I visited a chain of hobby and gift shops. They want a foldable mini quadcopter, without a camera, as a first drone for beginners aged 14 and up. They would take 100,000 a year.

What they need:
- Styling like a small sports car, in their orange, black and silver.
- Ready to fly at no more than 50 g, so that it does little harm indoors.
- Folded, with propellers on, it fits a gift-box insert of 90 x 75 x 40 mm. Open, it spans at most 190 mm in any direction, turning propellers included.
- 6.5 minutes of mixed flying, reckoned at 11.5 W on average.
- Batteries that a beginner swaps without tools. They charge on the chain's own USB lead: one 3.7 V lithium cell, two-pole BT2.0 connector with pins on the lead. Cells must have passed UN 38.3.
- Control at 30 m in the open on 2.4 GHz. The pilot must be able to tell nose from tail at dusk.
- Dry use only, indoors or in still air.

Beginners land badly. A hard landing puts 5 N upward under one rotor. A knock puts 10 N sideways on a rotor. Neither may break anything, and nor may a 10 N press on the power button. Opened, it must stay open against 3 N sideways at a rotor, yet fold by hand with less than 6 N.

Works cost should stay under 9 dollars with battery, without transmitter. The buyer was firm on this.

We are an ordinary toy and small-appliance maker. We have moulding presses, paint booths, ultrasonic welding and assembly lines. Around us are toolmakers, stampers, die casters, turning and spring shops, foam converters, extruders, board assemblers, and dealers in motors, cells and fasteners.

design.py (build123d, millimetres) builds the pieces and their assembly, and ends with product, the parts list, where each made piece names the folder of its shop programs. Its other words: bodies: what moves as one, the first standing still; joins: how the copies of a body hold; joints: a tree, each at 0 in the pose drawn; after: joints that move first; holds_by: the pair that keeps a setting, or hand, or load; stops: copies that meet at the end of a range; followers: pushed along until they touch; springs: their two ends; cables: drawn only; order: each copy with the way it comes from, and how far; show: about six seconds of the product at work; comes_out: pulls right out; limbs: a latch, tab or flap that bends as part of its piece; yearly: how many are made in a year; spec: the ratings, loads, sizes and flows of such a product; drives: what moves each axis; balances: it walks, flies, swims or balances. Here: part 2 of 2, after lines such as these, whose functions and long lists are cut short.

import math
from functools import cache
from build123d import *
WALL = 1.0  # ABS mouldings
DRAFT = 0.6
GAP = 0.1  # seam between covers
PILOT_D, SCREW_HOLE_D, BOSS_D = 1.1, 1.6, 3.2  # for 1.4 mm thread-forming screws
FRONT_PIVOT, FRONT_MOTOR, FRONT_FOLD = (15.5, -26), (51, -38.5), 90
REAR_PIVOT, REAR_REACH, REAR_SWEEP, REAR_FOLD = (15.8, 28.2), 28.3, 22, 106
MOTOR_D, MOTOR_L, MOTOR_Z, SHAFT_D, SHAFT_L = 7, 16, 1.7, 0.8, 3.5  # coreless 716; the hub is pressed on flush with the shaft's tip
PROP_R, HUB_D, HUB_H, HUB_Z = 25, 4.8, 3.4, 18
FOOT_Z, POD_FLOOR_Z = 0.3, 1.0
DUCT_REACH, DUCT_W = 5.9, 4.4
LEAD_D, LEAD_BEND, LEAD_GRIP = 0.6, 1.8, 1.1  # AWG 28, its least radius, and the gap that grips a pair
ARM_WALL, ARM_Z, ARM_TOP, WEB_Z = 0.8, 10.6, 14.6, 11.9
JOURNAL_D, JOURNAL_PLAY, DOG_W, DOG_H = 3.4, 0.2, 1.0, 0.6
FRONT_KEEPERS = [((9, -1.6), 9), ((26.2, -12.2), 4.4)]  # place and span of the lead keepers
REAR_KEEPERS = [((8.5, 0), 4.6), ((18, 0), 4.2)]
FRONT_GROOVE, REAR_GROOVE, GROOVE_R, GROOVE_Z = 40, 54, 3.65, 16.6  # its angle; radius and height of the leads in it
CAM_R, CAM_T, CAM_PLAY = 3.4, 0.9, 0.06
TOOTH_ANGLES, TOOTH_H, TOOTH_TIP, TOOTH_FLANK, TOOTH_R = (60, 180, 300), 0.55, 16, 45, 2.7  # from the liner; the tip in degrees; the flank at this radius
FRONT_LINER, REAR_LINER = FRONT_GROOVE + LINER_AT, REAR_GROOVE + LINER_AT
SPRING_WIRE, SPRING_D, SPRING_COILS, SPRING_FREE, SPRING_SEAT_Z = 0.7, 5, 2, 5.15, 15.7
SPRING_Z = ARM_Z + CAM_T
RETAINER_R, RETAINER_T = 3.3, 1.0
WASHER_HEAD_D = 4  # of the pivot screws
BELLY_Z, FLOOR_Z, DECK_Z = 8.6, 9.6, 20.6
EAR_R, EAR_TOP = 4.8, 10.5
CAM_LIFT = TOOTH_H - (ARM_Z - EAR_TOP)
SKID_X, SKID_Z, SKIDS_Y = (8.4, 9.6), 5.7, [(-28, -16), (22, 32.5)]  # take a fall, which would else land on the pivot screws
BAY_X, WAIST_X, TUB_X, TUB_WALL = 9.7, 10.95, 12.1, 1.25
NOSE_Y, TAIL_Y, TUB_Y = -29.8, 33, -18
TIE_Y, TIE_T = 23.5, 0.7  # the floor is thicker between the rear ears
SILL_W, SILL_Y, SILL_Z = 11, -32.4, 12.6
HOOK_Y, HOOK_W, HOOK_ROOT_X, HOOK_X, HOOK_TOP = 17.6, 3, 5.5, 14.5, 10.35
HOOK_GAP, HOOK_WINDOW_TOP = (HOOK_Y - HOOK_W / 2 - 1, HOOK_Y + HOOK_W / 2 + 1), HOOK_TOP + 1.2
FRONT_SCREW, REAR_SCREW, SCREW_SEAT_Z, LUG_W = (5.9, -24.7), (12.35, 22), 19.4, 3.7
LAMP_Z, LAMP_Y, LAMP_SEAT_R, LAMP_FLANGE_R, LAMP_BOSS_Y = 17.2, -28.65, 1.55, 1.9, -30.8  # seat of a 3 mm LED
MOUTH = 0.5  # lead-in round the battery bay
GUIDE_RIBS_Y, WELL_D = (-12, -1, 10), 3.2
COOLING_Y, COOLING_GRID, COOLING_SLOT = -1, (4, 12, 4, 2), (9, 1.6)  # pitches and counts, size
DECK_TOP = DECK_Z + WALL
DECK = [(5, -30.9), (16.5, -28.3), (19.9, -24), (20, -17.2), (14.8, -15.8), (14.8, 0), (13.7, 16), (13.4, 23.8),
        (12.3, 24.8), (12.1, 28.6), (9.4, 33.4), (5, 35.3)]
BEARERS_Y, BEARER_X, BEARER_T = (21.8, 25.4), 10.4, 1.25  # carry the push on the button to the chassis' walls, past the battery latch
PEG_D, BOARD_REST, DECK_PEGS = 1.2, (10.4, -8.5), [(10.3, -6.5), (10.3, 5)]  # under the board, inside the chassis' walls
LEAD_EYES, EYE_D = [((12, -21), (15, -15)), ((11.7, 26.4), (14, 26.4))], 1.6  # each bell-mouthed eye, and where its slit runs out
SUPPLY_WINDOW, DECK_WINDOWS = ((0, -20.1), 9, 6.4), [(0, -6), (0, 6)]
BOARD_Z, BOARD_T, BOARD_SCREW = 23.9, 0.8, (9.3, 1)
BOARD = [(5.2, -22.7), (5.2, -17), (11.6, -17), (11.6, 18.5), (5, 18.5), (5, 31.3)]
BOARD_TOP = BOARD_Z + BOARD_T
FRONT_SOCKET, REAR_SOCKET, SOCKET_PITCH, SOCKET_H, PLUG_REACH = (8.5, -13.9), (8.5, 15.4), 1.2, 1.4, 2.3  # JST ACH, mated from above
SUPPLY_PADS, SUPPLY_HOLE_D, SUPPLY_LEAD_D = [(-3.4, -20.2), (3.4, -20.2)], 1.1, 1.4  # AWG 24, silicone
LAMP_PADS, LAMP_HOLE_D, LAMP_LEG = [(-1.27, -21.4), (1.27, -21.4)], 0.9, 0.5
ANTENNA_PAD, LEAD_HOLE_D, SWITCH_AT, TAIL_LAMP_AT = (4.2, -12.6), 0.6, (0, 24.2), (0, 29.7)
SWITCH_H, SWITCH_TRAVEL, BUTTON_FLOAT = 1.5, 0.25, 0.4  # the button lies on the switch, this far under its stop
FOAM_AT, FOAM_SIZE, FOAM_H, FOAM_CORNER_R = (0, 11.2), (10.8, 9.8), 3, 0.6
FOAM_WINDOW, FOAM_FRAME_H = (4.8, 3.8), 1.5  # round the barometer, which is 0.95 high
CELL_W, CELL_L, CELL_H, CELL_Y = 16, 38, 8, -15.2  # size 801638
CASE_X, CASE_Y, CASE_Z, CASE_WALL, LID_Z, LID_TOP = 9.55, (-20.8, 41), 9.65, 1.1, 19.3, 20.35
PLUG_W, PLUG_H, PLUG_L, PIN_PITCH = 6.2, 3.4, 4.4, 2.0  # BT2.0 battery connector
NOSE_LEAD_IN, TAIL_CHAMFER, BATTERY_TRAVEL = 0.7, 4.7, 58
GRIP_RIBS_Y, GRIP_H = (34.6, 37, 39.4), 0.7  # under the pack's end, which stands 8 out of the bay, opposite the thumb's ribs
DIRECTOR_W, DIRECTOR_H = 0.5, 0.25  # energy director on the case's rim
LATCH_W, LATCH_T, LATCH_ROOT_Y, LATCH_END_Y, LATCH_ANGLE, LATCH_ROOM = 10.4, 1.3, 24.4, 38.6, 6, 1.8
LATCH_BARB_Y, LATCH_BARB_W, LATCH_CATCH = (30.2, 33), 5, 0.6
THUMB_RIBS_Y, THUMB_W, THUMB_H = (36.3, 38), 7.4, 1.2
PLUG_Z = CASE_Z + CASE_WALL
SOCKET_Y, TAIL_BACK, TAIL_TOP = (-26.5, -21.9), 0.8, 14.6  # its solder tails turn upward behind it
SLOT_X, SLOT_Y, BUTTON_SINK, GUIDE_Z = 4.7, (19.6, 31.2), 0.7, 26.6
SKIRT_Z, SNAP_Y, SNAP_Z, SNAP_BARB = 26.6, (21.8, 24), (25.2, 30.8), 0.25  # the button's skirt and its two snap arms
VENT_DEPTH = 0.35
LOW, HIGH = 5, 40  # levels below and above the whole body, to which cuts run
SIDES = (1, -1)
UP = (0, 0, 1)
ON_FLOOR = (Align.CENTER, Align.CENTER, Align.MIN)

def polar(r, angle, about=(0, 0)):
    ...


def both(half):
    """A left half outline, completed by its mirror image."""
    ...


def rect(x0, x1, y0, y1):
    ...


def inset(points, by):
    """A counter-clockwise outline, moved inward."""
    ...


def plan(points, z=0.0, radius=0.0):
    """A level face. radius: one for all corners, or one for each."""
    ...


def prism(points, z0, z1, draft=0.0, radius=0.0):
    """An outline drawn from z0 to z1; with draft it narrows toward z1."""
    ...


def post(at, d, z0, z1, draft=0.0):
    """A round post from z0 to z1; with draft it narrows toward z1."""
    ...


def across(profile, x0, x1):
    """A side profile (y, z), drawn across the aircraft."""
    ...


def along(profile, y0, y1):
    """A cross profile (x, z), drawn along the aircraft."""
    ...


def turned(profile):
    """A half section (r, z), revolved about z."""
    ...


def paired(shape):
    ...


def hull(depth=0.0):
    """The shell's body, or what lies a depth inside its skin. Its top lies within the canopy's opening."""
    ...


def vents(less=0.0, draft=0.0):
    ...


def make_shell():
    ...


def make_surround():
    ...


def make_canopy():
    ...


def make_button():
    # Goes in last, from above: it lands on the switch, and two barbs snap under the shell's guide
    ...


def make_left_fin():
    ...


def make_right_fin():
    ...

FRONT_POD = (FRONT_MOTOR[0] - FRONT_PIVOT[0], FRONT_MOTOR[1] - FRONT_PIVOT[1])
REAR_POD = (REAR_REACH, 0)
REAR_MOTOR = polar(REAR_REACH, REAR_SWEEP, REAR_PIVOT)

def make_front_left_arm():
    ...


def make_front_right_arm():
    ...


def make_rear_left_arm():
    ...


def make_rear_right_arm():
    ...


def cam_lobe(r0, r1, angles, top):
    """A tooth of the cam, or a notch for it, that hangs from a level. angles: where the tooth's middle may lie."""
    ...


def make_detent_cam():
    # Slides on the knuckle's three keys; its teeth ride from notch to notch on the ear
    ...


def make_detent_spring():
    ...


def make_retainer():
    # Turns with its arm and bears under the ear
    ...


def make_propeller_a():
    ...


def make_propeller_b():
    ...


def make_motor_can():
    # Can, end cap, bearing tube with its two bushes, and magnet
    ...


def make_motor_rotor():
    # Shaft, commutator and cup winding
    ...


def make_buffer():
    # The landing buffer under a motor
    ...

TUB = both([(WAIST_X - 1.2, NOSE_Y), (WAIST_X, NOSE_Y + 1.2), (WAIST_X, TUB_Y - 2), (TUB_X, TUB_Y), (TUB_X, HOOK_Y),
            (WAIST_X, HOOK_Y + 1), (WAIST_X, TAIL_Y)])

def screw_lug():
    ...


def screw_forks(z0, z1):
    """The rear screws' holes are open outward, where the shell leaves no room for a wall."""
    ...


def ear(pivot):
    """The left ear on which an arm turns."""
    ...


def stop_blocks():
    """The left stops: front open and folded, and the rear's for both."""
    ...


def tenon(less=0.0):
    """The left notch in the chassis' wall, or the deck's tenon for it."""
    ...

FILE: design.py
@cache
def make_chassis():
    y = REAR_SCREW[1]
    with BuildPart() as chassis:
        add(prism(TUB, BELLY_Z, DECK_Z, DRAFT))
        room = [(px, TAIL_Y + 2 if py > TAIL_Y - 2 else py) for px, py in inset(TUB, TUB_WALL)]
        add(prism(room, FLOOR_Z, DECK_Z + 1, -DRAFT), mode=Mode.SUBTRACT)
        add(across([(TAIL_Y - 2.2, DECK_Z), (TAIL_Y, DECK_Z), (TAIL_Y, DECK_Z - 3)], -TUB_X, TUB_X), mode=Mode.SUBTRACT)
        for rib_y in GUIDE_RIBS_Y:
            add(paired(prism(rect(BAY_X, TUB_X - 0.4, rib_y - 0.65, rib_y + 0.65), FLOOR_Z, DECK_Z - 2, DRAFT)))
        # pivots
        for pivot in (FRONT_PIVOT, REAR_PIVOT):
            add(paired(ear(pivot)))
        add(prism(rect(0.2 - WAIST_X, WAIST_X - 0.2, TIE_Y, TAIL_Y), BELLY_Z, BELLY_Z - TIE_T, 30))
        add([side for block in stop_blocks() for side in paired(block)])
        for pivot, liner, fold in ((FRONT_PIVOT, FRONT_LINER, FRONT_FOLD), (REAR_PIVOT, REAR_LINER + REAR_SWEEP, -REAR_FOLD)):
            r = (JOURNAL_D + JOURNAL_PLAY) / 2
            bearing = turned([(0, BELLY_Z), (r, BELLY_Z), (r, EAR_TOP - 0.2), (r + 0.2, EAR_TOP), (0, EAR_TOP)])
            add(paired(bearing.moved(Location(pivot))), mode=Mode.SUBTRACT)
            folded = fold - math.copysign(360 / len(TOOTH_ANGLES), fold)  # a notch takes one tooth when open, and its neighbour when folded
            for angle in TOOTH_ANGLES:
                notch = cam_lobe(r - 0.3, CAM_R + 0.2, sorted((liner + angle, liner + angle + folded)), EAR_TOP)
                add(paired(notch.moved(Location(pivot))), mode=Mode.SUBTRACT)
        for y0, y1 in SKIDS_Y:
            skid = across([(y0, BELLY_Z), (y0 + 2, SKID_Z), (y1 - 2, SKID_Z), (y1, BELLY_Z)], *SKID_X)
            add(paired(skid & prism(rect(*SKID_X, y0 - 1, y1 + 1), BELLY_Z, SKID_Z, 2)))
        # the deck's notches, and the mouth of the battery bay
        add(paired(tenon()), mode=Mode.SUBTRACT)
        add(across([(TAIL_Y - 2 * MOUTH, FLOOR_Z), (TAIL_Y, FLOOR_Z - MOUTH), (TAIL_Y, FLOOR_Z)], -BAY_X, BAY_X), mode=Mode.SUBTRACT)
        # hooks for the folded rear arms, on spring tongues that pass through windows in the walls
        add(paired(prism(rect(HOOK_ROOT_X, 14, *HOOK_GAP), BELLY_Z, HOOK_WINDOW_TOP)), mode=Mode.SUBTRACT)
        hook = [(HOOK_ROOT_X, BELLY_Z), (HOOK_X + 0.5, BELLY_Z), (HOOK_X + 1, BELLY_Z + 0.5), (HOOK_X + 1, FLOOR_Z + 0.1), (HOOK_X + 0.35, HOOK_TOP),
                (HOOK_X + 0.05, HOOK_TOP), (HOOK_X - 0.6, FLOOR_Z),
                (TUB_X, FLOOR_Z), (TUB_X, HOOK_TOP), (BAY_X, HOOK_TOP), (BAY_X, FLOOR_Z), (HOOK_ROOT_X, FLOOR_Z)]
        add(paired(along(hook, HOOK_Y - HOOK_W / 2, HOOK_Y + HOOK_W / 2)))
        # nose: sill, and the headlight's notch
        add(across([(NOSE_Y + 0.5, BELLY_Z + 0.3), (SILL_Y, SILL_Z - 0.5), (SILL_Y, SILL_Z), (NOSE_Y + 0.5, SILL_Z)], -SILL_W / 2, SILL_W / 2))
        add(prism(rect(-3.2, 3.2, LAMP_BOSS_Y - 0.1, NOSE_Y + 0.5), SILL_Z, DECK_Z, DRAFT))
        add(prism(rect(-LAMP_SEAT_R, LAMP_SEAT_R, LAMP_BOSS_Y - 1, LAMP_Y), LAMP_Z, DECK_Z + 1, -3), mode=Mode.SUBTRACT)
        add(Solid.make_cylinder(LAMP_SEAT_R, 3, Plane((0, LAMP_BOSS_Y - 1, LAMP_Z), z_dir=(0, 1, 0))), mode=Mode.SUBTRACT)
        add(prism(rect(-LAMP_FLANGE_R - GAP, LAMP_FLANGE_R + GAP, LAMP_Y - 1.1, LAMP_Y + 0.5), LAMP_Z - LAMP_FLANGE_R - GAP, DECK_Z + 1, -DRAFT),
            mode=Mode.SUBTRACT)
        # screw wells and lugs
        add(paired(post(FRONT_SCREW, WELL_D + 2 * WALL, FLOOR_Z, DECK_Z, DRAFT)))
        add(paired(prism(rect(FRONT_SCREW[0], WAIST_X - 0.5, FRONT_SCREW[1] - 0.65, FRONT_SCREW[1] + 0.65), FLOOR_Z, SCREW_SEAT_Z, DRAFT)))
        add(paired(post(FRONT_SCREW, WELL_D, BELLY_Z, SCREW_SEAT_Z, DRAFT)), mode=Mode.SUBTRACT)
        add(paired(prism(screw_lug(), SCREW_SEAT_Z, DECK_Z, radius=[0, 0.4, 0.4, 0])))
        add(paired(along([(WAIST_X - 0.5, BELLY_Z), (WAIST_X - 0.12, BELLY_Z), (WAIST_X + 0.01, SCREW_SEAT_Z), (WAIST_X - 0.5, SCREW_SEAT_Z)],
                         y - LUG_W / 2, y + LUG_W / 2)))
        for at in (FRONT_SCREW, REAR_SCREW):
            add(paired(post(at, SCREW_HOLE_D, SCREW_SEAT_Z, DECK_Z)), mode=Mode.SUBTRACT)
        add(screw_forks(SCREW_SEAT_Z, DECK_Z), mode=Mode.SUBTRACT)
        # cradle of the battery socket, which is also the battery's stop, and cooling slots
        add(prism(rect(-4.3, 4.3, SOCKET_Y[0] - 1.15, CASE_Y[0] + 0.05), FLOOR_Z, FLOOR_Z + 2.6, DRAFT))
        add(prism(inset(rect(-PLUG_W / 2, PLUG_W / 2, *SOCKET_Y), -GAP), PLUG_Z, FLOOR_Z + 3), mode=Mode.SUBTRACT)
        add(prism(rect(-2.2, 2.2, SOCKET_Y[0] + WALL, SOCKET_Y[1] - WALL), FLOOR_Z, PLUG_Z), mode=Mode.SUBTRACT)
        add(prism(rect(-1.9, 1.9, SOCKET_Y[0] - 1.5, SOCKET_Y[1] + 2), PLUG_Z + 0.9, FLOOR_Z + 3), mode=Mode.SUBTRACT)  # for pins and tails
        with BuildSketch(Plane.XY.offset(BELLY_Z)):
            with Locations((0, COOLING_Y)), GridLocations(*COOLING_GRID):
                SlotOverall(*COOLING_SLOT, rotation=90)
        extrude(amount=FLOOR_Z - BELLY_Z, mode=Mode.SUBTRACT)
    return chassis.part


@cache
def make_deck():
    # Roofs the battery bay, carries the board and backs the shoulder vents
    with BuildPart() as deck:
        add(prism(both(DECK), DECK_Z, DECK_TOP, radius=0.8))
        add(paired(post(BOARD_SCREW, BOSS_D, DECK_TOP, BOARD_Z, DRAFT)))
        add(paired(post(BOARD_REST, PEG_D, DECK_TOP, BOARD_Z, DRAFT)))
        for y in BEARERS_Y:
            add(prism(rect(-BEARER_X, BEARER_X, y - BEARER_T / 2, y + BEARER_T / 2), DECK_TOP, BOARD_Z, DRAFT))
        for at in DECK_PEGS:
            add(paired(post(at, PEG_D, DECK_Z, DECK_Z - PEG_D, 3)))
        add(paired(tenon(0.05)))
        add(vents(GAP, 3) & hull(VENT_DEPTH))  # the dark floors of the shoulder vents; their taper leads the shell on
        add(prism(rect(-1.3, 1.3, LAMP_BOSS_Y, LAMP_Y - 1.1), LAMP_Z + LAMP_SEAT_R, DECK_Z))  # holds the headlight down
        add(prism(rect(-0.65, 0.65, SOCKET_Y[0] + 1.1, SOCKET_Y[0] + 3.1), DECK_Z, PLUG_Z + PLUG_H + GAP, DRAFT))  # holds the battery socket down
        add(across([(DECK[-1][1] - 2 * MOUTH, DECK_Z), (DECK[-1][1], DECK_Z), (DECK[-1][1], DECK_Z + MOUTH)], -BAY_X, BAY_X), mode=Mode.SUBTRACT)
        r = EYE_D / 2
        eye = turned([(0, DECK_Z), (r + 0.3, DECK_Z), (r, DECK_Z + 0.3), (r, DECK_TOP - 0.3), (r + 0.3, DECK_TOP), (0, DECK_TOP)])
        for at, _ in LEAD_EYES:
            add(paired(eye.moved(Location(at))), mode=Mode.SUBTRACT)
        with BuildSketch(Plane.XY.offset(DECK_Z)):
            with Locations(*both([FRONT_SCREW, REAR_SCREW])):
                Circle(SCREW_HOLE_D / 2)
            with Locations(*both([BOARD_SCREW])):
                Circle(PILOT_D / 2)
            for side in SIDES:  # the leads are slipped in sideways, so no plug is threaded
                for (x0, y0), (x1, y1) in LEAD_EYES:
                    SlotCenterPoint((side * (x0 + x1) / 2, (y0 + y1) / 2), (side * x1, y1), LEAD_GRIP)
            with Locations(SUPPLY_WINDOW[0]):
                RectangleRounded(*SUPPLY_WINDOW[1:], 1)
            with Locations(*DECK_WINDOWS):
                RectangleRounded(11, 9, 1.5)
            with Locations((0, sum(LATCH_BARB_Y) / 2)):
                Rectangle(LATCH_BARB_W + 1.2, LATCH_BARB_Y[1] - LATCH_BARB_Y[0] + 0.4)
        extrude(amount=BOARD_Z - DECK_Z, mode=Mode.SUBTRACT)
        add(screw_forks(DECK_Z, DECK_TOP), mode=Mode.SUBTRACT)
    return deck.part


# ================================================================ battery
CASE = both([(CASE_X, CASE_Y[0]), (CASE_X, CASE_Y[1] - TAIL_CHAMFER), (CASE_X - TAIL_CHAMFER, CASE_Y[1])])
PARTITION_Y = CELL_Y + CELL_L + 0.3


def latch_plan(more, root_y):
    """The tongue, or the slot round it; its end follows the case's."""
    x, y, corner = LATCH_W / 2 + more, LATCH_END_Y + more, 1.2 + 0.6 * more
    return both([(x, root_y), (x, y - corner), (x - corner, y)])


def nose_lead_in(z, way):
    """The chamfer on the pack's nose at its lower or upper edge."""
    y = CASE_Y[0]
    return across([(y - 1, z), (y + NOSE_LEAD_IN, z), (y - 1, z + way * (NOSE_LEAD_IN + 1))], -CASE_X - 1, CASE_X + 1)


def director():
    """The ridge on the case's rim, as moulded; the weld melts it into the lid."""
    outer, inner, tip = (CASE_WALL - DIRECTOR_W) / 2, (CASE_WALL + DIRECTOR_W) / 2, CASE_WALL / 2
    def band(foot, top):
        return Solid.make_loft([plan(inset(CASE, by), z, 1.2 - by).outer_wire() for by, z in ((foot, LID_Z), (top, LID_Z + DIRECTOR_H))], ruled=True)
    return band(outer, tip - 0.03) - band(inner, tip + 0.03)


@cache
def make_battery_case():
    y0, y1 = CASE_Y
    with BuildPart() as case:
        add(prism(CASE, LID_Z, CASE_Z, DRAFT, 1.2))
        add(prism(inset(CASE, CASE_WALL), LID_Z, PLUG_Z, DRAFT, 0.4), mode=Mode.SUBTRACT)
        add(director())
        add(prism(rect(0.4 - CASE_X, CASE_X - 0.4, PARTITION_Y, LATCH_ROOT_Y), PLUG_Z, LID_Z - 1, DRAFT))
        add(prism(rect(-LATCH_W / 2, LATCH_W / 2, PARTITION_Y + 0.08, LATCH_ROOT_Y - 0.08), LID_Z - 1, LID_TOP - LATCH_T))  # bears the latch's root
        add(prism(rect(-0.6, 0.6, LATCH_END_Y - 1.2, y1 - 0.5), PLUG_Z, LID_TOP - LATCH_T - LATCH_ROOM, DRAFT))  # ends its stroke
        add(prism(rect(-PLUG_W / 2, PLUG_W / 2, y0 - 1, y0 + 1.5), PLUG_Z, LID_Z + 1, -DRAFT), mode=Mode.SUBTRACT)
        add(paired(prism(rect(PIN_PITCH / 2 + 0.9, PLUG_W / 2 + 1, y0 + PLUG_L - 0.6, y0 + PLUG_L + 0.38), PLUG_Z, PLUG_Z + 2)))  # back the plug
        add(nose_lead_in(CASE_Z, 1), mode=Mode.SUBTRACT)
        for y in GRIP_RIBS_Y:
            half = CASE_X - 2 - max(0, y - y1 + TAIL_CHAMFER)
            add(prism(rect(-half, half, y - 0.55, y + 0.55), CASE_Z, CASE_Z - GRIP_H, 10))
    return case.part


@cache
def make_battery_lid():
    y0 = CASE_Y[0]
    with BuildPart() as lid:
        add(prism(CASE, LID_Z, LID_TOP, radius=1.2))
        lip = inset(CASE, CASE_WALL + 0.06)
        add(prism(lip, LID_Z - 0.5, LID_Z, radius=0.5) - prism(inset(lip, WALL), 0, 30) - prism(rect(-CASE_X, CASE_X, TAIL_Y, 50), 0, 30))
        add(prism(rect(0.05 - PLUG_W / 2, PLUG_W / 2 - 0.05, y0 + 0.02, y0 + CASE_WALL + 0.1), LID_Z, PLUG_Z + PLUG_H, DRAFT))  # holds the plug down
        add(nose_lead_in(LID_TOP, -1), mode=Mode.SUBTRACT)
        add(prism(latch_plan(1, LATCH_ROOT_Y), LOW, HIGH, radius=0.4), mode=Mode.SUBTRACT)
        add(prism(latch_plan(0, PARTITION_Y), LID_TOP - LATCH_T, LID_TOP))
        (front, back), top = LATCH_BARB_Y, DECK_Z + LATCH_CATCH
        add(across([(front, LID_TOP), (back, LID_TOP), (back, top), (back - 0.6, top)], -LATCH_BARB_W / 2, LATCH_BARB_W / 2))
        for y in THUMB_RIBS_Y:
            add(prism(rect(-THUMB_W / 2, THUMB_W / 2, y - 0.55, y + 0.55), LID_TOP, LID_TOP + THUMB_H, 5, 0.4))
    return lid.part


def make_cell():
    with BuildPart() as cell:
        with Locations((0, CELL_Y + CELL_L / 2, PLUG_Z)):
            Box(CELL_W, CELL_L, CELL_H, align=ON_FLOOR)
        fillet(cell.edges().filter_by(Axis.Y), 1.6)
        add(prism(rect(-7, 7, CASE_Y[0] + PLUG_L + 0.4, CELL_Y), PLUG_Z + 0.3, PLUG_Z + 5.3))  # protection board
    return cell.part


def contacts(d, y0, y1):
    return [Solid.make_cylinder(d / 2, y1 - y0, Plane((side * PIN_PITCH / 2, y0, PLUG_Z + PLUG_H / 2), z_dir=(0, 1, 0))) for side in SIDES]


def keyed(y0, y1):
    w, z = PLUG_W / 2, PLUG_Z + PLUG_H
    return along([(-w, PLUG_Z), (w, PLUG_Z), (w, z - 0.8), (w - 0.8, z), (0.8 - w, z), (-w, z - 0.8)], y0, y1)


def make_battery_plug():
    y = CASE_Y[0]
    with BuildPart() as plug:
        add(keyed(y, y + PLUG_L - 0.6))
        add(contacts(1.3, y + 1, y + PLUG_L + 0.4))
        add(contacts(1.02, y, y + 3.4), mode=Mode.SUBTRACT)
    return plug.part


def make_battery_socket():
    with BuildPart() as socket:
        add(keyed(*SOCKET_Y))
        add(contacts(1, SOCKET_Y[0] - TAIL_BACK, CASE_Y[0] + 3))
        add(paired(post((PIN_PITCH / 2, SOCKET_Y[0] - TAIL_BACK), 1.1, PLUG_Z + PLUG_H / 2 - 0.55, TAIL_TOP)))
    return socket.part


# ================================================================ electrics
MOTOR_SOCKETS = [(side * x, y) for x, y in (FRONT_SOCKET, REAR_SOCKET) for side in SIDES]


def make_flight_board():
    with BuildPart() as board:
        add(prism(both(BOARD), 0, BOARD_T, radius=1))
        with BuildSketch():
            with Locations(*both([BOARD_SCREW])):
                Circle(SCREW_HOLE_D / 2)
            with Locations(*SUPPLY_PADS):
                Circle(SUPPLY_HOLE_D / 2)
            with Locations(*LAMP_PADS):
                Circle(LAMP_HOLE_D / 2)
            with Locations(ANTENNA_PAD):
                Circle(LEAD_HOLE_D / 2)
        extrude(amount=BOARD_T, mode=Mode.SUBTRACT)
    return board.part


def make_motor_socket():
    """JST ACH header: open upward and, for the leads, toward +y."""
    with BuildPart() as socket:
        add(prism(rect(-2.1, 2.1, -2, PLUG_REACH), 0, SOCKET_H))
        add(prism(rect(-1.45, 1.45, -1.5, PLUG_REACH), 0.25, SOCKET_H), mode=Mode.SUBTRACT)
        add(prism(rect(1.45, 1.7, -0.9, 0.1), 0.25, SOCKET_H), mode=Mode.SUBTRACT)  # keyway
    return socket.part


def make_motor_plug():
    with BuildPart() as plug:
        add(prism(rect(-1.46, 1.46, -1.5, PLUG_REACH), 0.25, SOCKET_H))
        add(prism(rect(1.4, 1.65, -0.85, 0.05), 0.25, SOCKET_H))
    return plug.part


def make_switch_body():
    with BuildPart() as body:
        Box(5, 5, 0.8, align=ON_FLOOR)
        chamfer(body.edges().filter_by(Axis.Z), 0.9)
        Cylinder(1.7, 1.1, align=ON_FLOOR)
        add(post((0, 0), 2.05, 0.6 - SWITCH_TRAVEL, 1.1), mode=Mode.SUBTRACT)
    return body.part


def make_switch_stem():
    with BuildPart() as stem:
        add(post((0, 0), 2, 0.6, SWITCH_H))
    return stem.part


def make_foam_frame():
    # Double-sided foam tape; no adhesive comes near the barometer, which stands in the window
    with BuildPart() as frame:
        with BuildSketch():
            RectangleRounded(*FOAM_SIZE, FOAM_CORNER_R)
            RectangleRounded(*FOAM_WINDOW, FOAM_CORNER_R, mode=Mode.SUBTRACT)
        extrude(amount=FOAM_FRAME_H)
    return frame.part


def make_foam():
    # Plain open-cell foam on the frame: it keeps light and draught off the barometer and lets the air through
    with BuildPart() as foam:
        with BuildSketch():
            RectangleRounded(*FOAM_SIZE, FOAM_CORNER_R)
        extrude(amount=FOAM_H)
    return foam.part


def make_antenna():
    """A quarter wave of wire, bent to lie over the board."""
    with BuildPart() as antenna:
        with BuildLine() as path:
            FilletPolyline((0, 0, -1.2), (0, 0, 5.5), (0, 25.5, 5.5), radius=2)
        with BuildSketch(Plane.XY.offset(-1.2)):
            Circle(0.27)
        sweep(path=path.line)
    return antenna.part


def make_headlight():
    """A 3 mm LED whose legs are formed to pass under the deck and up into the board."""
    (x, y), knee, run = LAMP_PADS[1], LAMP_Y + 0.75, DECK_Z - 0.45
    with BuildPart() as lamp:
        with Locations(Location((0, LAMP_Y, LAMP_Z), (90, 0, 0))):
            Cylinder(LAMP_FLANGE_R, 1, align=ON_FLOOR)
            Cylinder(1.5, 5.16, align=ON_FLOOR)
        fillet(lamp.edges().sort_by(Axis.Y)[0], 1.45)
        h = LAMP_LEG / 2
        leg = [(LAMP_Y, LAMP_Z - h), (knee + h, LAMP_Z - h), (knee + h, run - h), (y + h, run - h), (y + h, BOARD_TOP + 0.6),
               (y - h, BOARD_TOP + 0.6), (y - h, run + h), (knee - h, run + h), (knee - h, LAMP_Z + h), (LAMP_Y, LAMP_Z + h)]
        add(paired(across(leg, x - h, x + h)))
    return lamp.part


def make_screw(length, washer_d=0):
    """Pan-head thread-forming screw, 1.4 mm; with washer_d, a washer head."""
    with BuildPart() as screw:
        add(turned([(0, -length), (0.15, -length), (0.7, 1.12 - length), (0.7, 0), (1.35, 0), (1.35, 0.67), (0.95, 1.16), (0, 1.16)]))
        if washer_d:
            Cylinder(washer_d / 2, 0.4, align=ON_FLOOR)
        for turn in (0, 90):
            add(prism(rect(-0.75, 0.75, -0.17, 0.17), 0.55, 1.2).rotate(Axis.Z, turn), mode=Mode.SUBTRACT)
    return screw.part


# ================================================================ places
CORNERS = ["front left", "front right", "rear left", "rear right"]
PIVOTS = [(side * x, y) for x, y in (FRONT_PIVOT, REAR_PIVOT) for side in SIDES]
MOTORS = [(side * x, y) for x, y in (FRONT_MOTOR, REAR_MOTOR) for side in SIDES]
SWEEPS = [0, 0, REAR_SWEEP, -REAR_SWEEP]
LINERS = [FRONT_LINER, 180 - FRONT_LINER, REAR_LINER, 180 - REAR_LINER]
BLADE_ANGLES = [7, 38, 95, 33]
FLIPPED = Rot(180, 0, 0)

if __name__ == "__main__":
    can, rotor, buffer, spring = make_motor_can(), make_motor_rotor(), make_buffer(), make_detent_spring()
    pivot_screw, long_screw, short_screw = make_screw(5, WASHER_HEAD_D), make_screw(6), make_screw(4)
    socket, plug = make_motor_socket(), make_motor_plug()
    at_pivot = [Location(p, sweep) for p, sweep in zip(PIVOTS, SWEEPS)]
    at_hub = [Location((*p, HUB_Z), angle) for p, angle in zip(MOTORS, BLADE_ANGLES)]
    at_socket = [Location((x, y, BOARD_TOP), 180 * (y < 0)) for x, y in MOTOR_SOCKETS]
    assembly = Compound(children=[
        Location() * make_chassis(),  # Chassis-1
        Location() * make_deck(),  # Deck-1
        Location() * make_shell(),  # Shell-1
        Location() * make_surround(),  # Canopy surround-1
        Location() * make_canopy(),  # Canopy-1
        Location() * make_button(),  # Button-1
        Location() * make_left_fin(),  # Left fin-1
        Location() * make_right_fin(),  # Right fin-1
        at_pivot[0] * make_front_left_arm(),  # Front left arm-1
        at_pivot[1] * make_front_right_arm(),  # Front right arm-1
        at_pivot[2] * make_rear_left_arm(),  # Rear left arm-1
        at_pivot[3] * make_rear_right_arm(),  # Rear right arm-1
        *[place * Rot(0, 0, angle) * make_detent_cam() for place, angle in zip(at_pivot, LINERS)],  # Detent cam
        *[Pos(*p, SPRING_Z) * spring for p in PIVOTS],  # Detent spring
        *[place * Pos(0, 0, BELLY_Z) * make_retainer() for place in at_pivot],  # Retainer
        *[Pos(*p, BELLY_Z - RETAINER_T) * FLIPPED * pivot_screw for p in PIVOTS],  # Pivot screw
        *[Pos(*p) * buffer for p in MOTORS],  # Landing buffer
        *[Location((*p, MOTOR_Z), sweep + 180 * (p[0] < 0)) * can for p, sweep in zip(MOTORS, SWEEPS)],  # Motor can
        *[Pos(*p, MOTOR_Z) * rotor for p in MOTORS],  # Motor rotor
        *[at_hub[k] * make_propeller_a() for k in (0, 3)],  # Propeller A
        *[at_hub[k] * make_propeller_b() for k in (1, 2)],  # Propeller B
        *[Pos(*p, SCREW_SEAT_Z) * FLIPPED * long_screw for p in both([FRONT_SCREW, REAR_SCREW])],  # Shell screw
        Pos(0, 0, BOARD_Z) * make_flight_board(),  # Flight board-1
        *[Pos(*p, BOARD_TOP) * short_screw for p in both([BOARD_SCREW])],  # Board screw
        *[place * socket for place in at_socket],  # Motor socket
        *[place * plug for place in at_socket],  # Motor plug
        Pos(*SWITCH_AT, BOARD_TOP) * make_switch_body(),  # Switch body-1
        Pos(*SWITCH_AT, BOARD_TOP) * make_switch_stem(),  # Switch stem-1
        Pos(*FOAM_AT, BOARD_TOP) * make_foam_frame(),  # Foam frame-1
        Pos(*FOAM_AT, BOARD_TOP + FOAM_FRAME_H) * make_foam(),  # Barometer foam-1
        Pos(*ANTENNA_PAD, BOARD_TOP) * make_antenna(),  # Antenna-1
        Location() * make_headlight(),  # Headlight-1
        Location() * make_battery_socket(),  # Battery socket-1
        Location() * make_battery_case(),  # Battery case-1
        Location() * make_battery_lid(),  # Battery lid-1
        Location() * make_cell(),  # Cell-1
        Location() * make_battery_plug(),  # Battery plug-1
    ])

DARK, BLACK, ORANGE, SILVER = "#333335 plastic", "#1c1c1e plastic", "#ff7a14 plastic", "#b9bcc4 paint"
MOTOR = "coreless motor 716, 3.7 V, 17000 rpm/V, 0.8 ohm, 15 uH, with AWG 28 leads"
SWITCH = "tactile switch TL3342, 12 V 50 mA"


def made(name, material, finish, **more):
    return {name: {"folder": name.lower().replace(" ", "_"), "material": material, "finish": finish, **more}}

def lead(k, way):
    """One of a motor's two leads: sideways out of the end cap, up the duct, along the arm's channel, up the knuckle's groove
    and over it to the fold's axis, then through the deck's eye to its plug. The fold doesn't change its length."""
    front, side, arm_body = k < 2, SIDES[k % 2], f"{CORNERS[k]} arm"
    pivot, (px, py), off = Location(PIVOTS[k - k % 2], SWEEPS[k - k % 2]), FRONT_POD if front else REAR_POD, way * LEAD_D / 2
    run, duct, cap = WEB_Z - 0.5, px - DUCT_REACH + ARM_WALL + LEAD_D / 2 + 0.05, MOTOR_Z + 0.4
    local = [((duct + LEAD_BEND, py + off, cap), (-1, 0, 0)), ((duct, py + off, cap + LEAD_BEND), UP),
             ((duct, py + off, run - LEAD_BEND), UP), ((duct - LEAD_BEND, py + off, run), (-1, 0, 0))]
    for (x, y), _ in reversed(FRONT_KEEPERS if front else REAR_KEEPERS):
        if x < duct - 2 * LEAD_BEND:
            local.append(((x, y + off, run), (-1, 0, 0)))
    groove, low = FRONT_GROOVE if front else REAR_GROOVE, ARM_Z + 0.65
    radial, beside, up = Vector(*polar(1, groove)), Vector(*polar(-off, groove + 90)), Vector(UP)
    foot, crest = groove - math.degrees((LEAD_BEND + LEAD_D / 2) / GROOVE_R), radial * (GROOVE_R - LEAD_BEND) + beside + up * GROOVE_Z
    cos, sin = polar(1, 55 if front else 38)  # the slope at which it leaves the groove
    local += [((*polar(GROOVE_R + 0.25, foot), low + off), (*polar(1, foot + 95), 0)),
              (radial * GROOVE_R + beside + up * (low + LEAD_BEND + LEAD_D / 2), UP), (crest + (radial - up) * LEAD_BEND, UP), (crest, -radial),
              (crest + (up * (1 - cos) - radial * sin) * LEAD_BEND, up * sin - radial * cos)]
    points = [(arm_body, (pivot * Pos(p)).position, (Rot(0, 0, SWEEPS[k - k % 2]) * Pos(d)).position) for p, d in local]
    (x, y), eye, plug_z = FRONT_SOCKET if front else REAR_SOCKET, Vector(LEAD_EYES[k // 2][0]), BOARD_TOP + 0.8
    toward = (eye - Vector(PIVOTS[k - k % 2])).normalized()
    eye += up.cross(toward) * off
    if front:
        rest = [(eye - toward * LEAD_BEND + up * (DECK_Z - 0.45), toward), (eye + toward * 0.2 + up * DECK_TOP, toward * 0.35 + up),
                ((x - 2 * off, y - PLUG_REACH, plug_z), (0, 1, 0))]
    else:
        rest = [(eye + up * (DECK_Z - 0.1), (-0.12, -0.15, 1)), ((x + 1.6 + 1.3 * off, 23.2, plug_z - 0.1), (-0.35, -1, 0.2)),
                ((x + 2 * off, y + PLUG_REACH, plug_z), (0, -1, 0))]
    points += [("frame", Vector(p), Vector(d)) for p, d in rest]
    return [[body, *([round(side * v.X, 2), round(v.Y, 2), round(v.Z, 2)] for v in (p, d.normalized()))] for body, p, d in points]


def supply_lead(pad):
    """From a solder tail of the socket, in two easy bends, into the board from below."""
    tail = Vector(math.copysign(PIN_PITCH / 2, pad[0]), SOCKET_Y[0] - TAIL_BACK, TAIL_TOP)
    end = Vector(*pad, BOARD_Z)
    chord = (end - tail).normalized()
    return [["frame", tail, UP], ["frame", (tail + end) / 2, chord * 2 * chord.Z - Vector(UP)], ["frame", end, UP]]


def put(*copies, way=UP, travel=15):
    return {"put": list(copies), "from": list(way), "travel": travel}


def four(name):
    return [f"{name}-{k}" for k in (1, 2, 3, 4)]


DOWN = (0, 0, -1)
ARMS = [f"{corner.capitalize()} arm-1" for corner in CORNERS]
PROPS = ["Propeller A-1", "Propeller B-1", "Propeller B-2", "Propeller A-2"]
CANS, ROTORS, RETAINERS, BUFFERS = four("Motor can"), four("Motor rotor"), four("Retainer"), four("Landing buffer")
CAMS, SPRINGS = four("Detent cam"), four("Detent spring")
SPINS, FOLD_WAYS = [-1, 1, 1, -1], [1, -1, -1, 1]
FOLD_ANGLES = [FRONT_FOLD, FRONT_FOLD, REAR_FOLD, REAR_FOLD]
PARKED_BLADES = [0, 0, 12, -12]  # the blades are laid along an arm before it is folded
PARK = {f"{c} rotor": spin * (parked - blade) % 180 for c, spin, parked, blade in zip(CORNERS, SPINS, PARKED_BLADES, BLADE_ANGLES)}
FOLDED = {f"{c} fold": angle for c, angle in zip(CORNERS, FOLD_ANGLES)}
FRONT_FOLDS, REAR_FOLDS = list(FOLDED)[:2], list(FOLDED)[2:]
LEAD_COLOURS = [("red", "blue"), ("black", "white"), ("white", "black"), ("blue", "red")]  # red and white are plus, on pin 1

product = {
    "name": "Foldable mini quadcopter",
    "yearly": 100000,
    "pieces": {
        **made("Chassis", "ABS", DARK), **made("Deck", "ABS", DARK), **made("Shell", "ABS", ORANGE),
        **made("Canopy surround", "ABS", BLACK), **made("Canopy", "ABS", SILVER), **made("Button", "ABS", BLACK),
        **made("Left fin", "ABS", SILVER), **made("Right fin", "ABS", SILVER),
        **made("Front left arm", "PA6", DARK), **made("Front right arm", "PA6", DARK),
        **made("Rear left arm", "PA6", DARK), **made("Rear right arm", "PA6", DARK),
        **made("Retainer", "acetal (POM)", BLACK), **made("Detent cam", "acetal (POM)", "white plastic"),
        **made("Detent spring", "spring steel", "zinc steel"),
        **made("Landing buffer", "TPE", "black rubber"),
        **made("Propeller A", "PA6", DARK), **made("Propeller B", "PA6", DARK),
        **made("Battery case", "ABS", DARK), **made("Battery lid", "ABS", DARK),
        **made("Flight board", "FR4", "green plastic"), **made("Barometer foam", "foam", "black foam"), **made("Foam frame", "foam", "black foam"),
        "Motor can": {"bought": MOTOR, "material": "steel", "finish": "nickel", "grams": 2.1},
        "Motor rotor": {"bought": MOTOR, "material": "steel", "finish": "steel", "grams": 0.46},
        "Pivot screw": {"bought": "washer-head thread-forming screw PWA 1.4 x 5", "material": "steel", "finish": "blackened steel", "grams": 0.11,
                        "threads": [{"male": True, "d": 1.4, "pitch": -0.63, "from": [0, 0, 0], "to": [0, 0, -5]}]},
        "Shell screw": {"bought": "TAPPING 1.4x6"},
        "Board screw": {"bought": "TAPPING 1.4x4"},
        "Motor socket": {"bought": "JST ACH header BM02B-ACHSS, 2 poles, 2 A", "material": "PA6", "finish": "white plastic", "grams": 0.04},
        "Motor plug": {"bought": "JST ACH plug ACHR-02V-S, 2 poles, 2 A with AWG 28", "material": "PA6", "finish": "white plastic", "grams": 0.03},
        "Switch body": {"bought": SWITCH, "material": "steel", "finish": "steel", "grams": 0.06},
        "Switch stem": {"bought": SWITCH, "material": "brass", "finish": "brass", "grams": 0.02},
        "Antenna": {"bought": "2.4 GHz wire antenna, 31 mm", "material": "copper", "finish": "light grey plastic", "grams": 0.04},
        "Headlight": {"bought": "white LED, 3 mm, 20 mA, legs formed", "material": "acrylic", "finish": "clear", "grams": 0.12},
        "Battery socket": {"bought": "BT2.0 connector, pins, right-angle tails, 2 poles, 9 A", "material": "PA6", "finish": "white plastic", "grams": 0.25},
        "Battery plug": {"bought": "BT2.0 connector, sleeves, 2 poles, 9 A", "material": "PA6", "finish": "white plastic", "grams": 0.25},
        "Cell": {"bought": "LiPo cell 801638, 3.7 V 380 mAh 25C, with protection board (10 A cut-out) and thermistor",
                 "material": "aluminium", "finish": "aluminium", "grams": 9.6},
    },
    "bodies": {
        "frame": ["Chassis-1"],
        **{f"{c} arm": [ARMS[k], RETAINERS[k], four("Pivot screw")[k], SPRINGS[k], BUFFERS[k], CANS[k]] for k, c in enumerate(CORNERS)},
        **{f"{c} cam": [CAMS[k]] for k, c in enumerate(CORNERS)},
        **{f"{c} propeller": [ROTORS[k], PROPS[k]] for k, c in enumerate(CORNERS)},
        "button": ["Button-1"],
        "switch stem": ["Switch stem-1"],
        "battery": ["Battery case-1", "Battery lid-1", "Cell-1", "Battery plug-1"],
    },
    "joins": [
        *[[can, holder, "press"] for can, holder in zip(CANS, ARMS)],
        *[[prop, shaft, "press"] for prop, shaft in zip(PROPS, ROTORS)],
        ["Canopy surround-1", "Shell-1", "snap"], ["Canopy-1", "Canopy surround-1", "glue"],
        ["Left fin-1", "Shell-1", "glue"], ["Right fin-1", "Shell-1", "glue"],
        *[[part, "Flight board-1", "solder"] for part in (*four("Motor socket"), "Switch body-1", "Antenna-1", "Headlight-1")],
        *[[plug, socket, "press"] for plug, socket in zip(four("Motor plug"), four("Motor socket"))],  # friction locks, pulled by hand
        ["Foam frame-1", "Flight board-1", "glue"], ["Barometer foam-1", "Foam frame-1", "glue"],  # the frame's two adhesive faces
        ["Battery lid-1", "Battery case-1", "weld"],  # ultrasonic, with the director on the case's rim
        ["Battery plug-1", "Cell-1", "solder"], ["Battery plug-1", "Battery case-1", "glue"],
        ["Cell-1", "Battery case-1", "glue"],  # double-sided tape
    ],
    "joints": [
        *[{"name": f"{c} fold", "type": "hinge", "on": "frame", "moves": f"{c} arm", "at": [*PIVOTS[k], ARM_Z], "axis": [0, 0, FOLD_WAYS[k]],
           "range": [0, FOLD_ANGLES[k]], "holds_by": [CAMS[k], "Chassis-1"],
           "after": {**PARK, **({REAR_FOLDS[k]: REAR_FOLD} if k < 2 else {})}} for k, c in enumerate(CORNERS)],
        *[{"name": f"{c} detent", "type": "slide", "on": f"{c} arm", "moves": f"{c} cam", "at": [*PIVOTS[k], ARM_Z], "axis": UP, "range": [0, CAM_LIFT]}
          for k, c in enumerate(CORNERS)],
        *[{"name": f"{c} rotor", "type": "hinge", "on": f"{c} arm", "moves": f"{c} propeller", "at": [*MOTORS[k], HUB_Z], "axis": [0, 0, SPINS[k]]}
          for k, c in enumerate(CORNERS)],
        {"name": "power button", "type": "slide", "on": "frame", "moves": "switch stem", "at": [*SWITCH_AT, BOARD_TOP], "axis": DOWN,
         "range": [0, SWITCH_TRAVEL], "holds_by": "hand"},  # the switch's dome pushes it back
        # The shell guides the button, which only lies on the switch's stem
        {"name": "button float", "type": "slide", "on": "switch stem", "moves": "button", "at": [*SWITCH_AT, GUIDE_Z], "axis": UP,
         "range": [0, BUTTON_FLOAT]},
        {"name": "battery", "type": "slide", "on": "frame", "moves": "battery", "at": [0, 0, PLUG_Z], "axis": [0, 1, 0], "range": [0, BATTERY_TRAVEL],
         "comes_out": True, "after": {"battery latch": LATCH_ANGLE}, "holds_by": ["battery latch", "Deck-1"]},
    ],
    "stops": [
        *[{"joint": joint, "at": end, "between": [ARMS[k], "Chassis-1"]} for k, (joint, angle) in enumerate(FOLDED.items()) for end in (0, angle)],
        {"joint": "button float", "at": 0, "between": ["Button-1", "Switch stem-1"]},
        {"joint": "button float", "at": BUTTON_FLOAT, "between": ["left button snap", "Shell-1"]},
        {"joint": "power button", "at": SWITCH_TRAVEL, "between": ["Switch stem-1", "Switch body-1"]},
        {"joint": "battery", "at": 0, "between": ["Battery case-1", "Chassis-1"]},
    ],
    "springs": [{"copy": SPRINGS[k], "from": [f"{c} cam", [*PIVOTS[k], SPRING_Z]], "to": [f"{c} arm", [*PIVOTS[k], SPRING_SEAT_Z]]}
                for k, c in enumerate(CORNERS)],
    "limbs": [
        *[{"name": f"{name} hook", "of": "Chassis-1", "at": [side * HOOK_ROOT_X, HOOK_Y, BELLY_Z + WALL / 2], "axis": [0, side, 0], "range": [0, 5.5],
           "box": [[min(side * HOOK_ROOT_X, side * 17), HOOK_Y - 2, BELLY_Z - 1], [max(side * HOOK_ROOT_X, side * 17), HOOK_Y + 2, ARM_Z]]}
          for name, side in zip(("left", "right"), SIDES)],
        {"name": "battery latch", "of": "Battery lid-1", "at": [0, LATCH_ROOT_Y, LID_TOP - LATCH_T / 2], "axis": [-1, 0, 0], "range": [0, LATCH_ANGLE],
         "box": [[-LATCH_W / 2 - 0.05, LATCH_ROOT_Y, LID_Z - 1], [LATCH_W / 2 + 0.05, LATCH_END_Y + 0.05, DECK_TOP + 1]]},
        *[{"name": f"{name} button snap", "of": "Button-1", "at": [side * (SLOT_X - 0.6), sum(SNAP_Y) / 2, SNAP_Z[1]], "axis": [0, side, 0], "range": [0, 3.5],
           "box": [[min(side * 3.2, side * 6), SNAP_Y[0] - 0.5, SNAP_Z[0] - 0.5], [max(side * 3.2, side * 6), SNAP_Y[1] + 0.5, SNAP_Z[1]]]}
          for name, side in zip(("left", "right"), SIDES)],
    ],
    "followers": [*[{"joint": f"{name} hook", "between": ["Chassis-1", holder], "toward": -1} for name, holder in zip(("left", "right"), ARMS[2:])],
                  *[{"joint": f"{c} detent", "between": [CAMS[k], "Chassis-1"], "toward": -1} for k, c in enumerate(CORNERS)]],
    # Direct drive, 0.56 mN m/A, 0.13 A unloaded; rated 1.2 A, peak 2 A. By blade elements (Cd 0.07), with 0.09 ohm in the pack and
    # 0.12 in each motor's leads, plug, FET and shunt: hover 11.5 g a rotor at 22,000 rpm and 1.0 A; full throttle at 3.7 V 19 g at
    # 28,500 rpm and 1.6 A, 1.65 times the weight (2.0 on a full cell, 1.4 at 3.5 V with warm windings).
    # U1 pulses at 96 kHz, which the winding smooths to 1.02 A rms in hover: 0.83 W of heat, against 1.15 W at the rating.
    # It reads each motor's current on a shunt of its own, holds it to 2 A, and stops all four when one stays there for 0.1 s (a jam).
    "drives": [{"joint": f"{c} rotor", "by": [CANS[k], ROTORS[k]], "rated": 0.0006, "peak": 0.00105, "speed": 171000} for k, c in enumerate(CORNERS)],
    "balances": True,
    # VBAT: the cell, 3.7 V (4.2 V full), 2.6 A in hover, 6.4 to 7.4 A at full throttle and 8 A at most, through the keyed BT2.0 pair (9 A)
    # and its red and black AWG 24 leads to J1.
    # Motors: VBAT, switched on the low side by Q1 to Q4 (AO3400A, 5.7 A), each with its diode and its shunt (R21 to R24),
    # through J2 to J5 (2 A) and two AWG 28 leads.
    # +3V0: regulator U5, 60 mA, for processor U1, radio U2, inertial sensor U3 and barometer U4. The button turns it on, U1 holds it on.
    # Headlight D8 (VBAT, 7 mA, through R9 and Q5) and tail light D7 are soldered to the board. There is no brake, encoder or stop button:
    # without +3V0 the gates are pulled low (R1 to R4, R15), the motors stop and the headlight is off.
    "cables": [
        *[{"d": LEAD_D, "finish": f"{colour} plastic", "through": lead(k, way)} for k in range(4) for way, colour in zip(SIDES, LEAD_COLOURS[k])],
        *[{"d": SUPPLY_LEAD_D, "finish": f"{colour} rubber", "through": supply_lead(pad)} for pad, colour in zip(SUPPLY_PADS, ("red", "black"))],
    ],
    "order": [
        {"put": ["Chassis-1"]},
        # Spring and cam go over the journal with the arm on its back; their grease keeps them there
        *[step for k, c in enumerate(CORNERS) for step in (
            {"group": c, "steps": [{"put": [ARMS[k]]}, put(BUFFERS[k], travel=20), put(CANS[k], ROTORS[k], travel=20),
                                   put(SPRINGS[k], way=DOWN), put(CAMS[k], way=DOWN)]}, put(f"@{c}", travel=22))],
        put(*RETAINERS, way=DOWN, travel=6), put(*four("Pivot screw"), way=DOWN, travel=8),
        {"group": "board", "steps": [{"put": ["Flight board-1"]}, put("Switch body-1", "Switch stem-1"), put(*four("Motor socket")),
                                     put("Foam frame-1"), put("Barometer foam-1"), put("Antenna-1")]},
        # On the bench, the headlight's legs and the socket's leads go up through the deck's window and are soldered on the board's open top
        {"group": "deck", "steps": [{"put": ["Deck-1"]}, put("@board"), put("Board screw-1", "Board screw-2"), put("Headlight-1", way=DOWN)]},
        put("Battery socket-1"), put("@deck", travel=20),  # the socket, which hangs on its leads, leads the deck in
        put(*four("Motor plug"), travel=6),  # once the leads are pushed into the keepers, grooves and eyes, which all lie open
        {"group": "top", "steps": [{"put": ["Shell-1"]}, put("Left fin-1", way=(1, 0, 0)), put("Right fin-1", way=(-1, 0, 0)),
                                   put("Canopy surround-1"), put("Canopy-1")]},
        put("@top", travel=20), put(*four("Shell screw"), way=DOWN, travel=20), put("Button-1"),
        put(*PROPS),
        {"group": "battery", "steps": [{"put": ["Battery case-1"]}, put("Cell-1"), put("Battery plug-1"), put("Battery lid-1")]},
        put("@battery", way=(0, 1, 0), travel=BATTERY_TRAVEL + 2),
    ],
    "show": [
        {"move": PARK, "seconds": 0.3},
        {"move": dict.fromkeys(REAR_FOLDS, REAR_FOLD), "seconds": 0.7}, {"move": dict.fromkeys(FRONT_FOLDS, FRONT_FOLD), "seconds": 0.7},
        {"move": dict.fromkeys(FRONT_FOLDS, 0), "seconds": 0.7}, {"move": dict.fromkeys(REAR_FOLDS, 0), "seconds": 0.7},
        {"move": {"power button": SWITCH_TRAVEL}, "seconds": 0.2}, {"move": {"power button": 0}, "light": True, "seconds": 0.2},
        {"move": dict.fromkeys(PARK, 3600), "seconds": 3, "steady": True},
    ],
    "spec": {"grams": 46, "volts": 3.7, "watts": 11.5, "run_hours": 0.108,
             "loads": [*[{"on": ARMS[k], "newtons": 5, "way": UP, "at": [*MOTORS[k], FOOT_Z]} for k in (0, 2)],
                       {"on": "Button-1", "newtons": 10, "way": DOWN, "at": [*SWITCH_AT, 32]},
                       *[{"joint": joint, "newtons": 10} for joint in FOLDED]]},
}
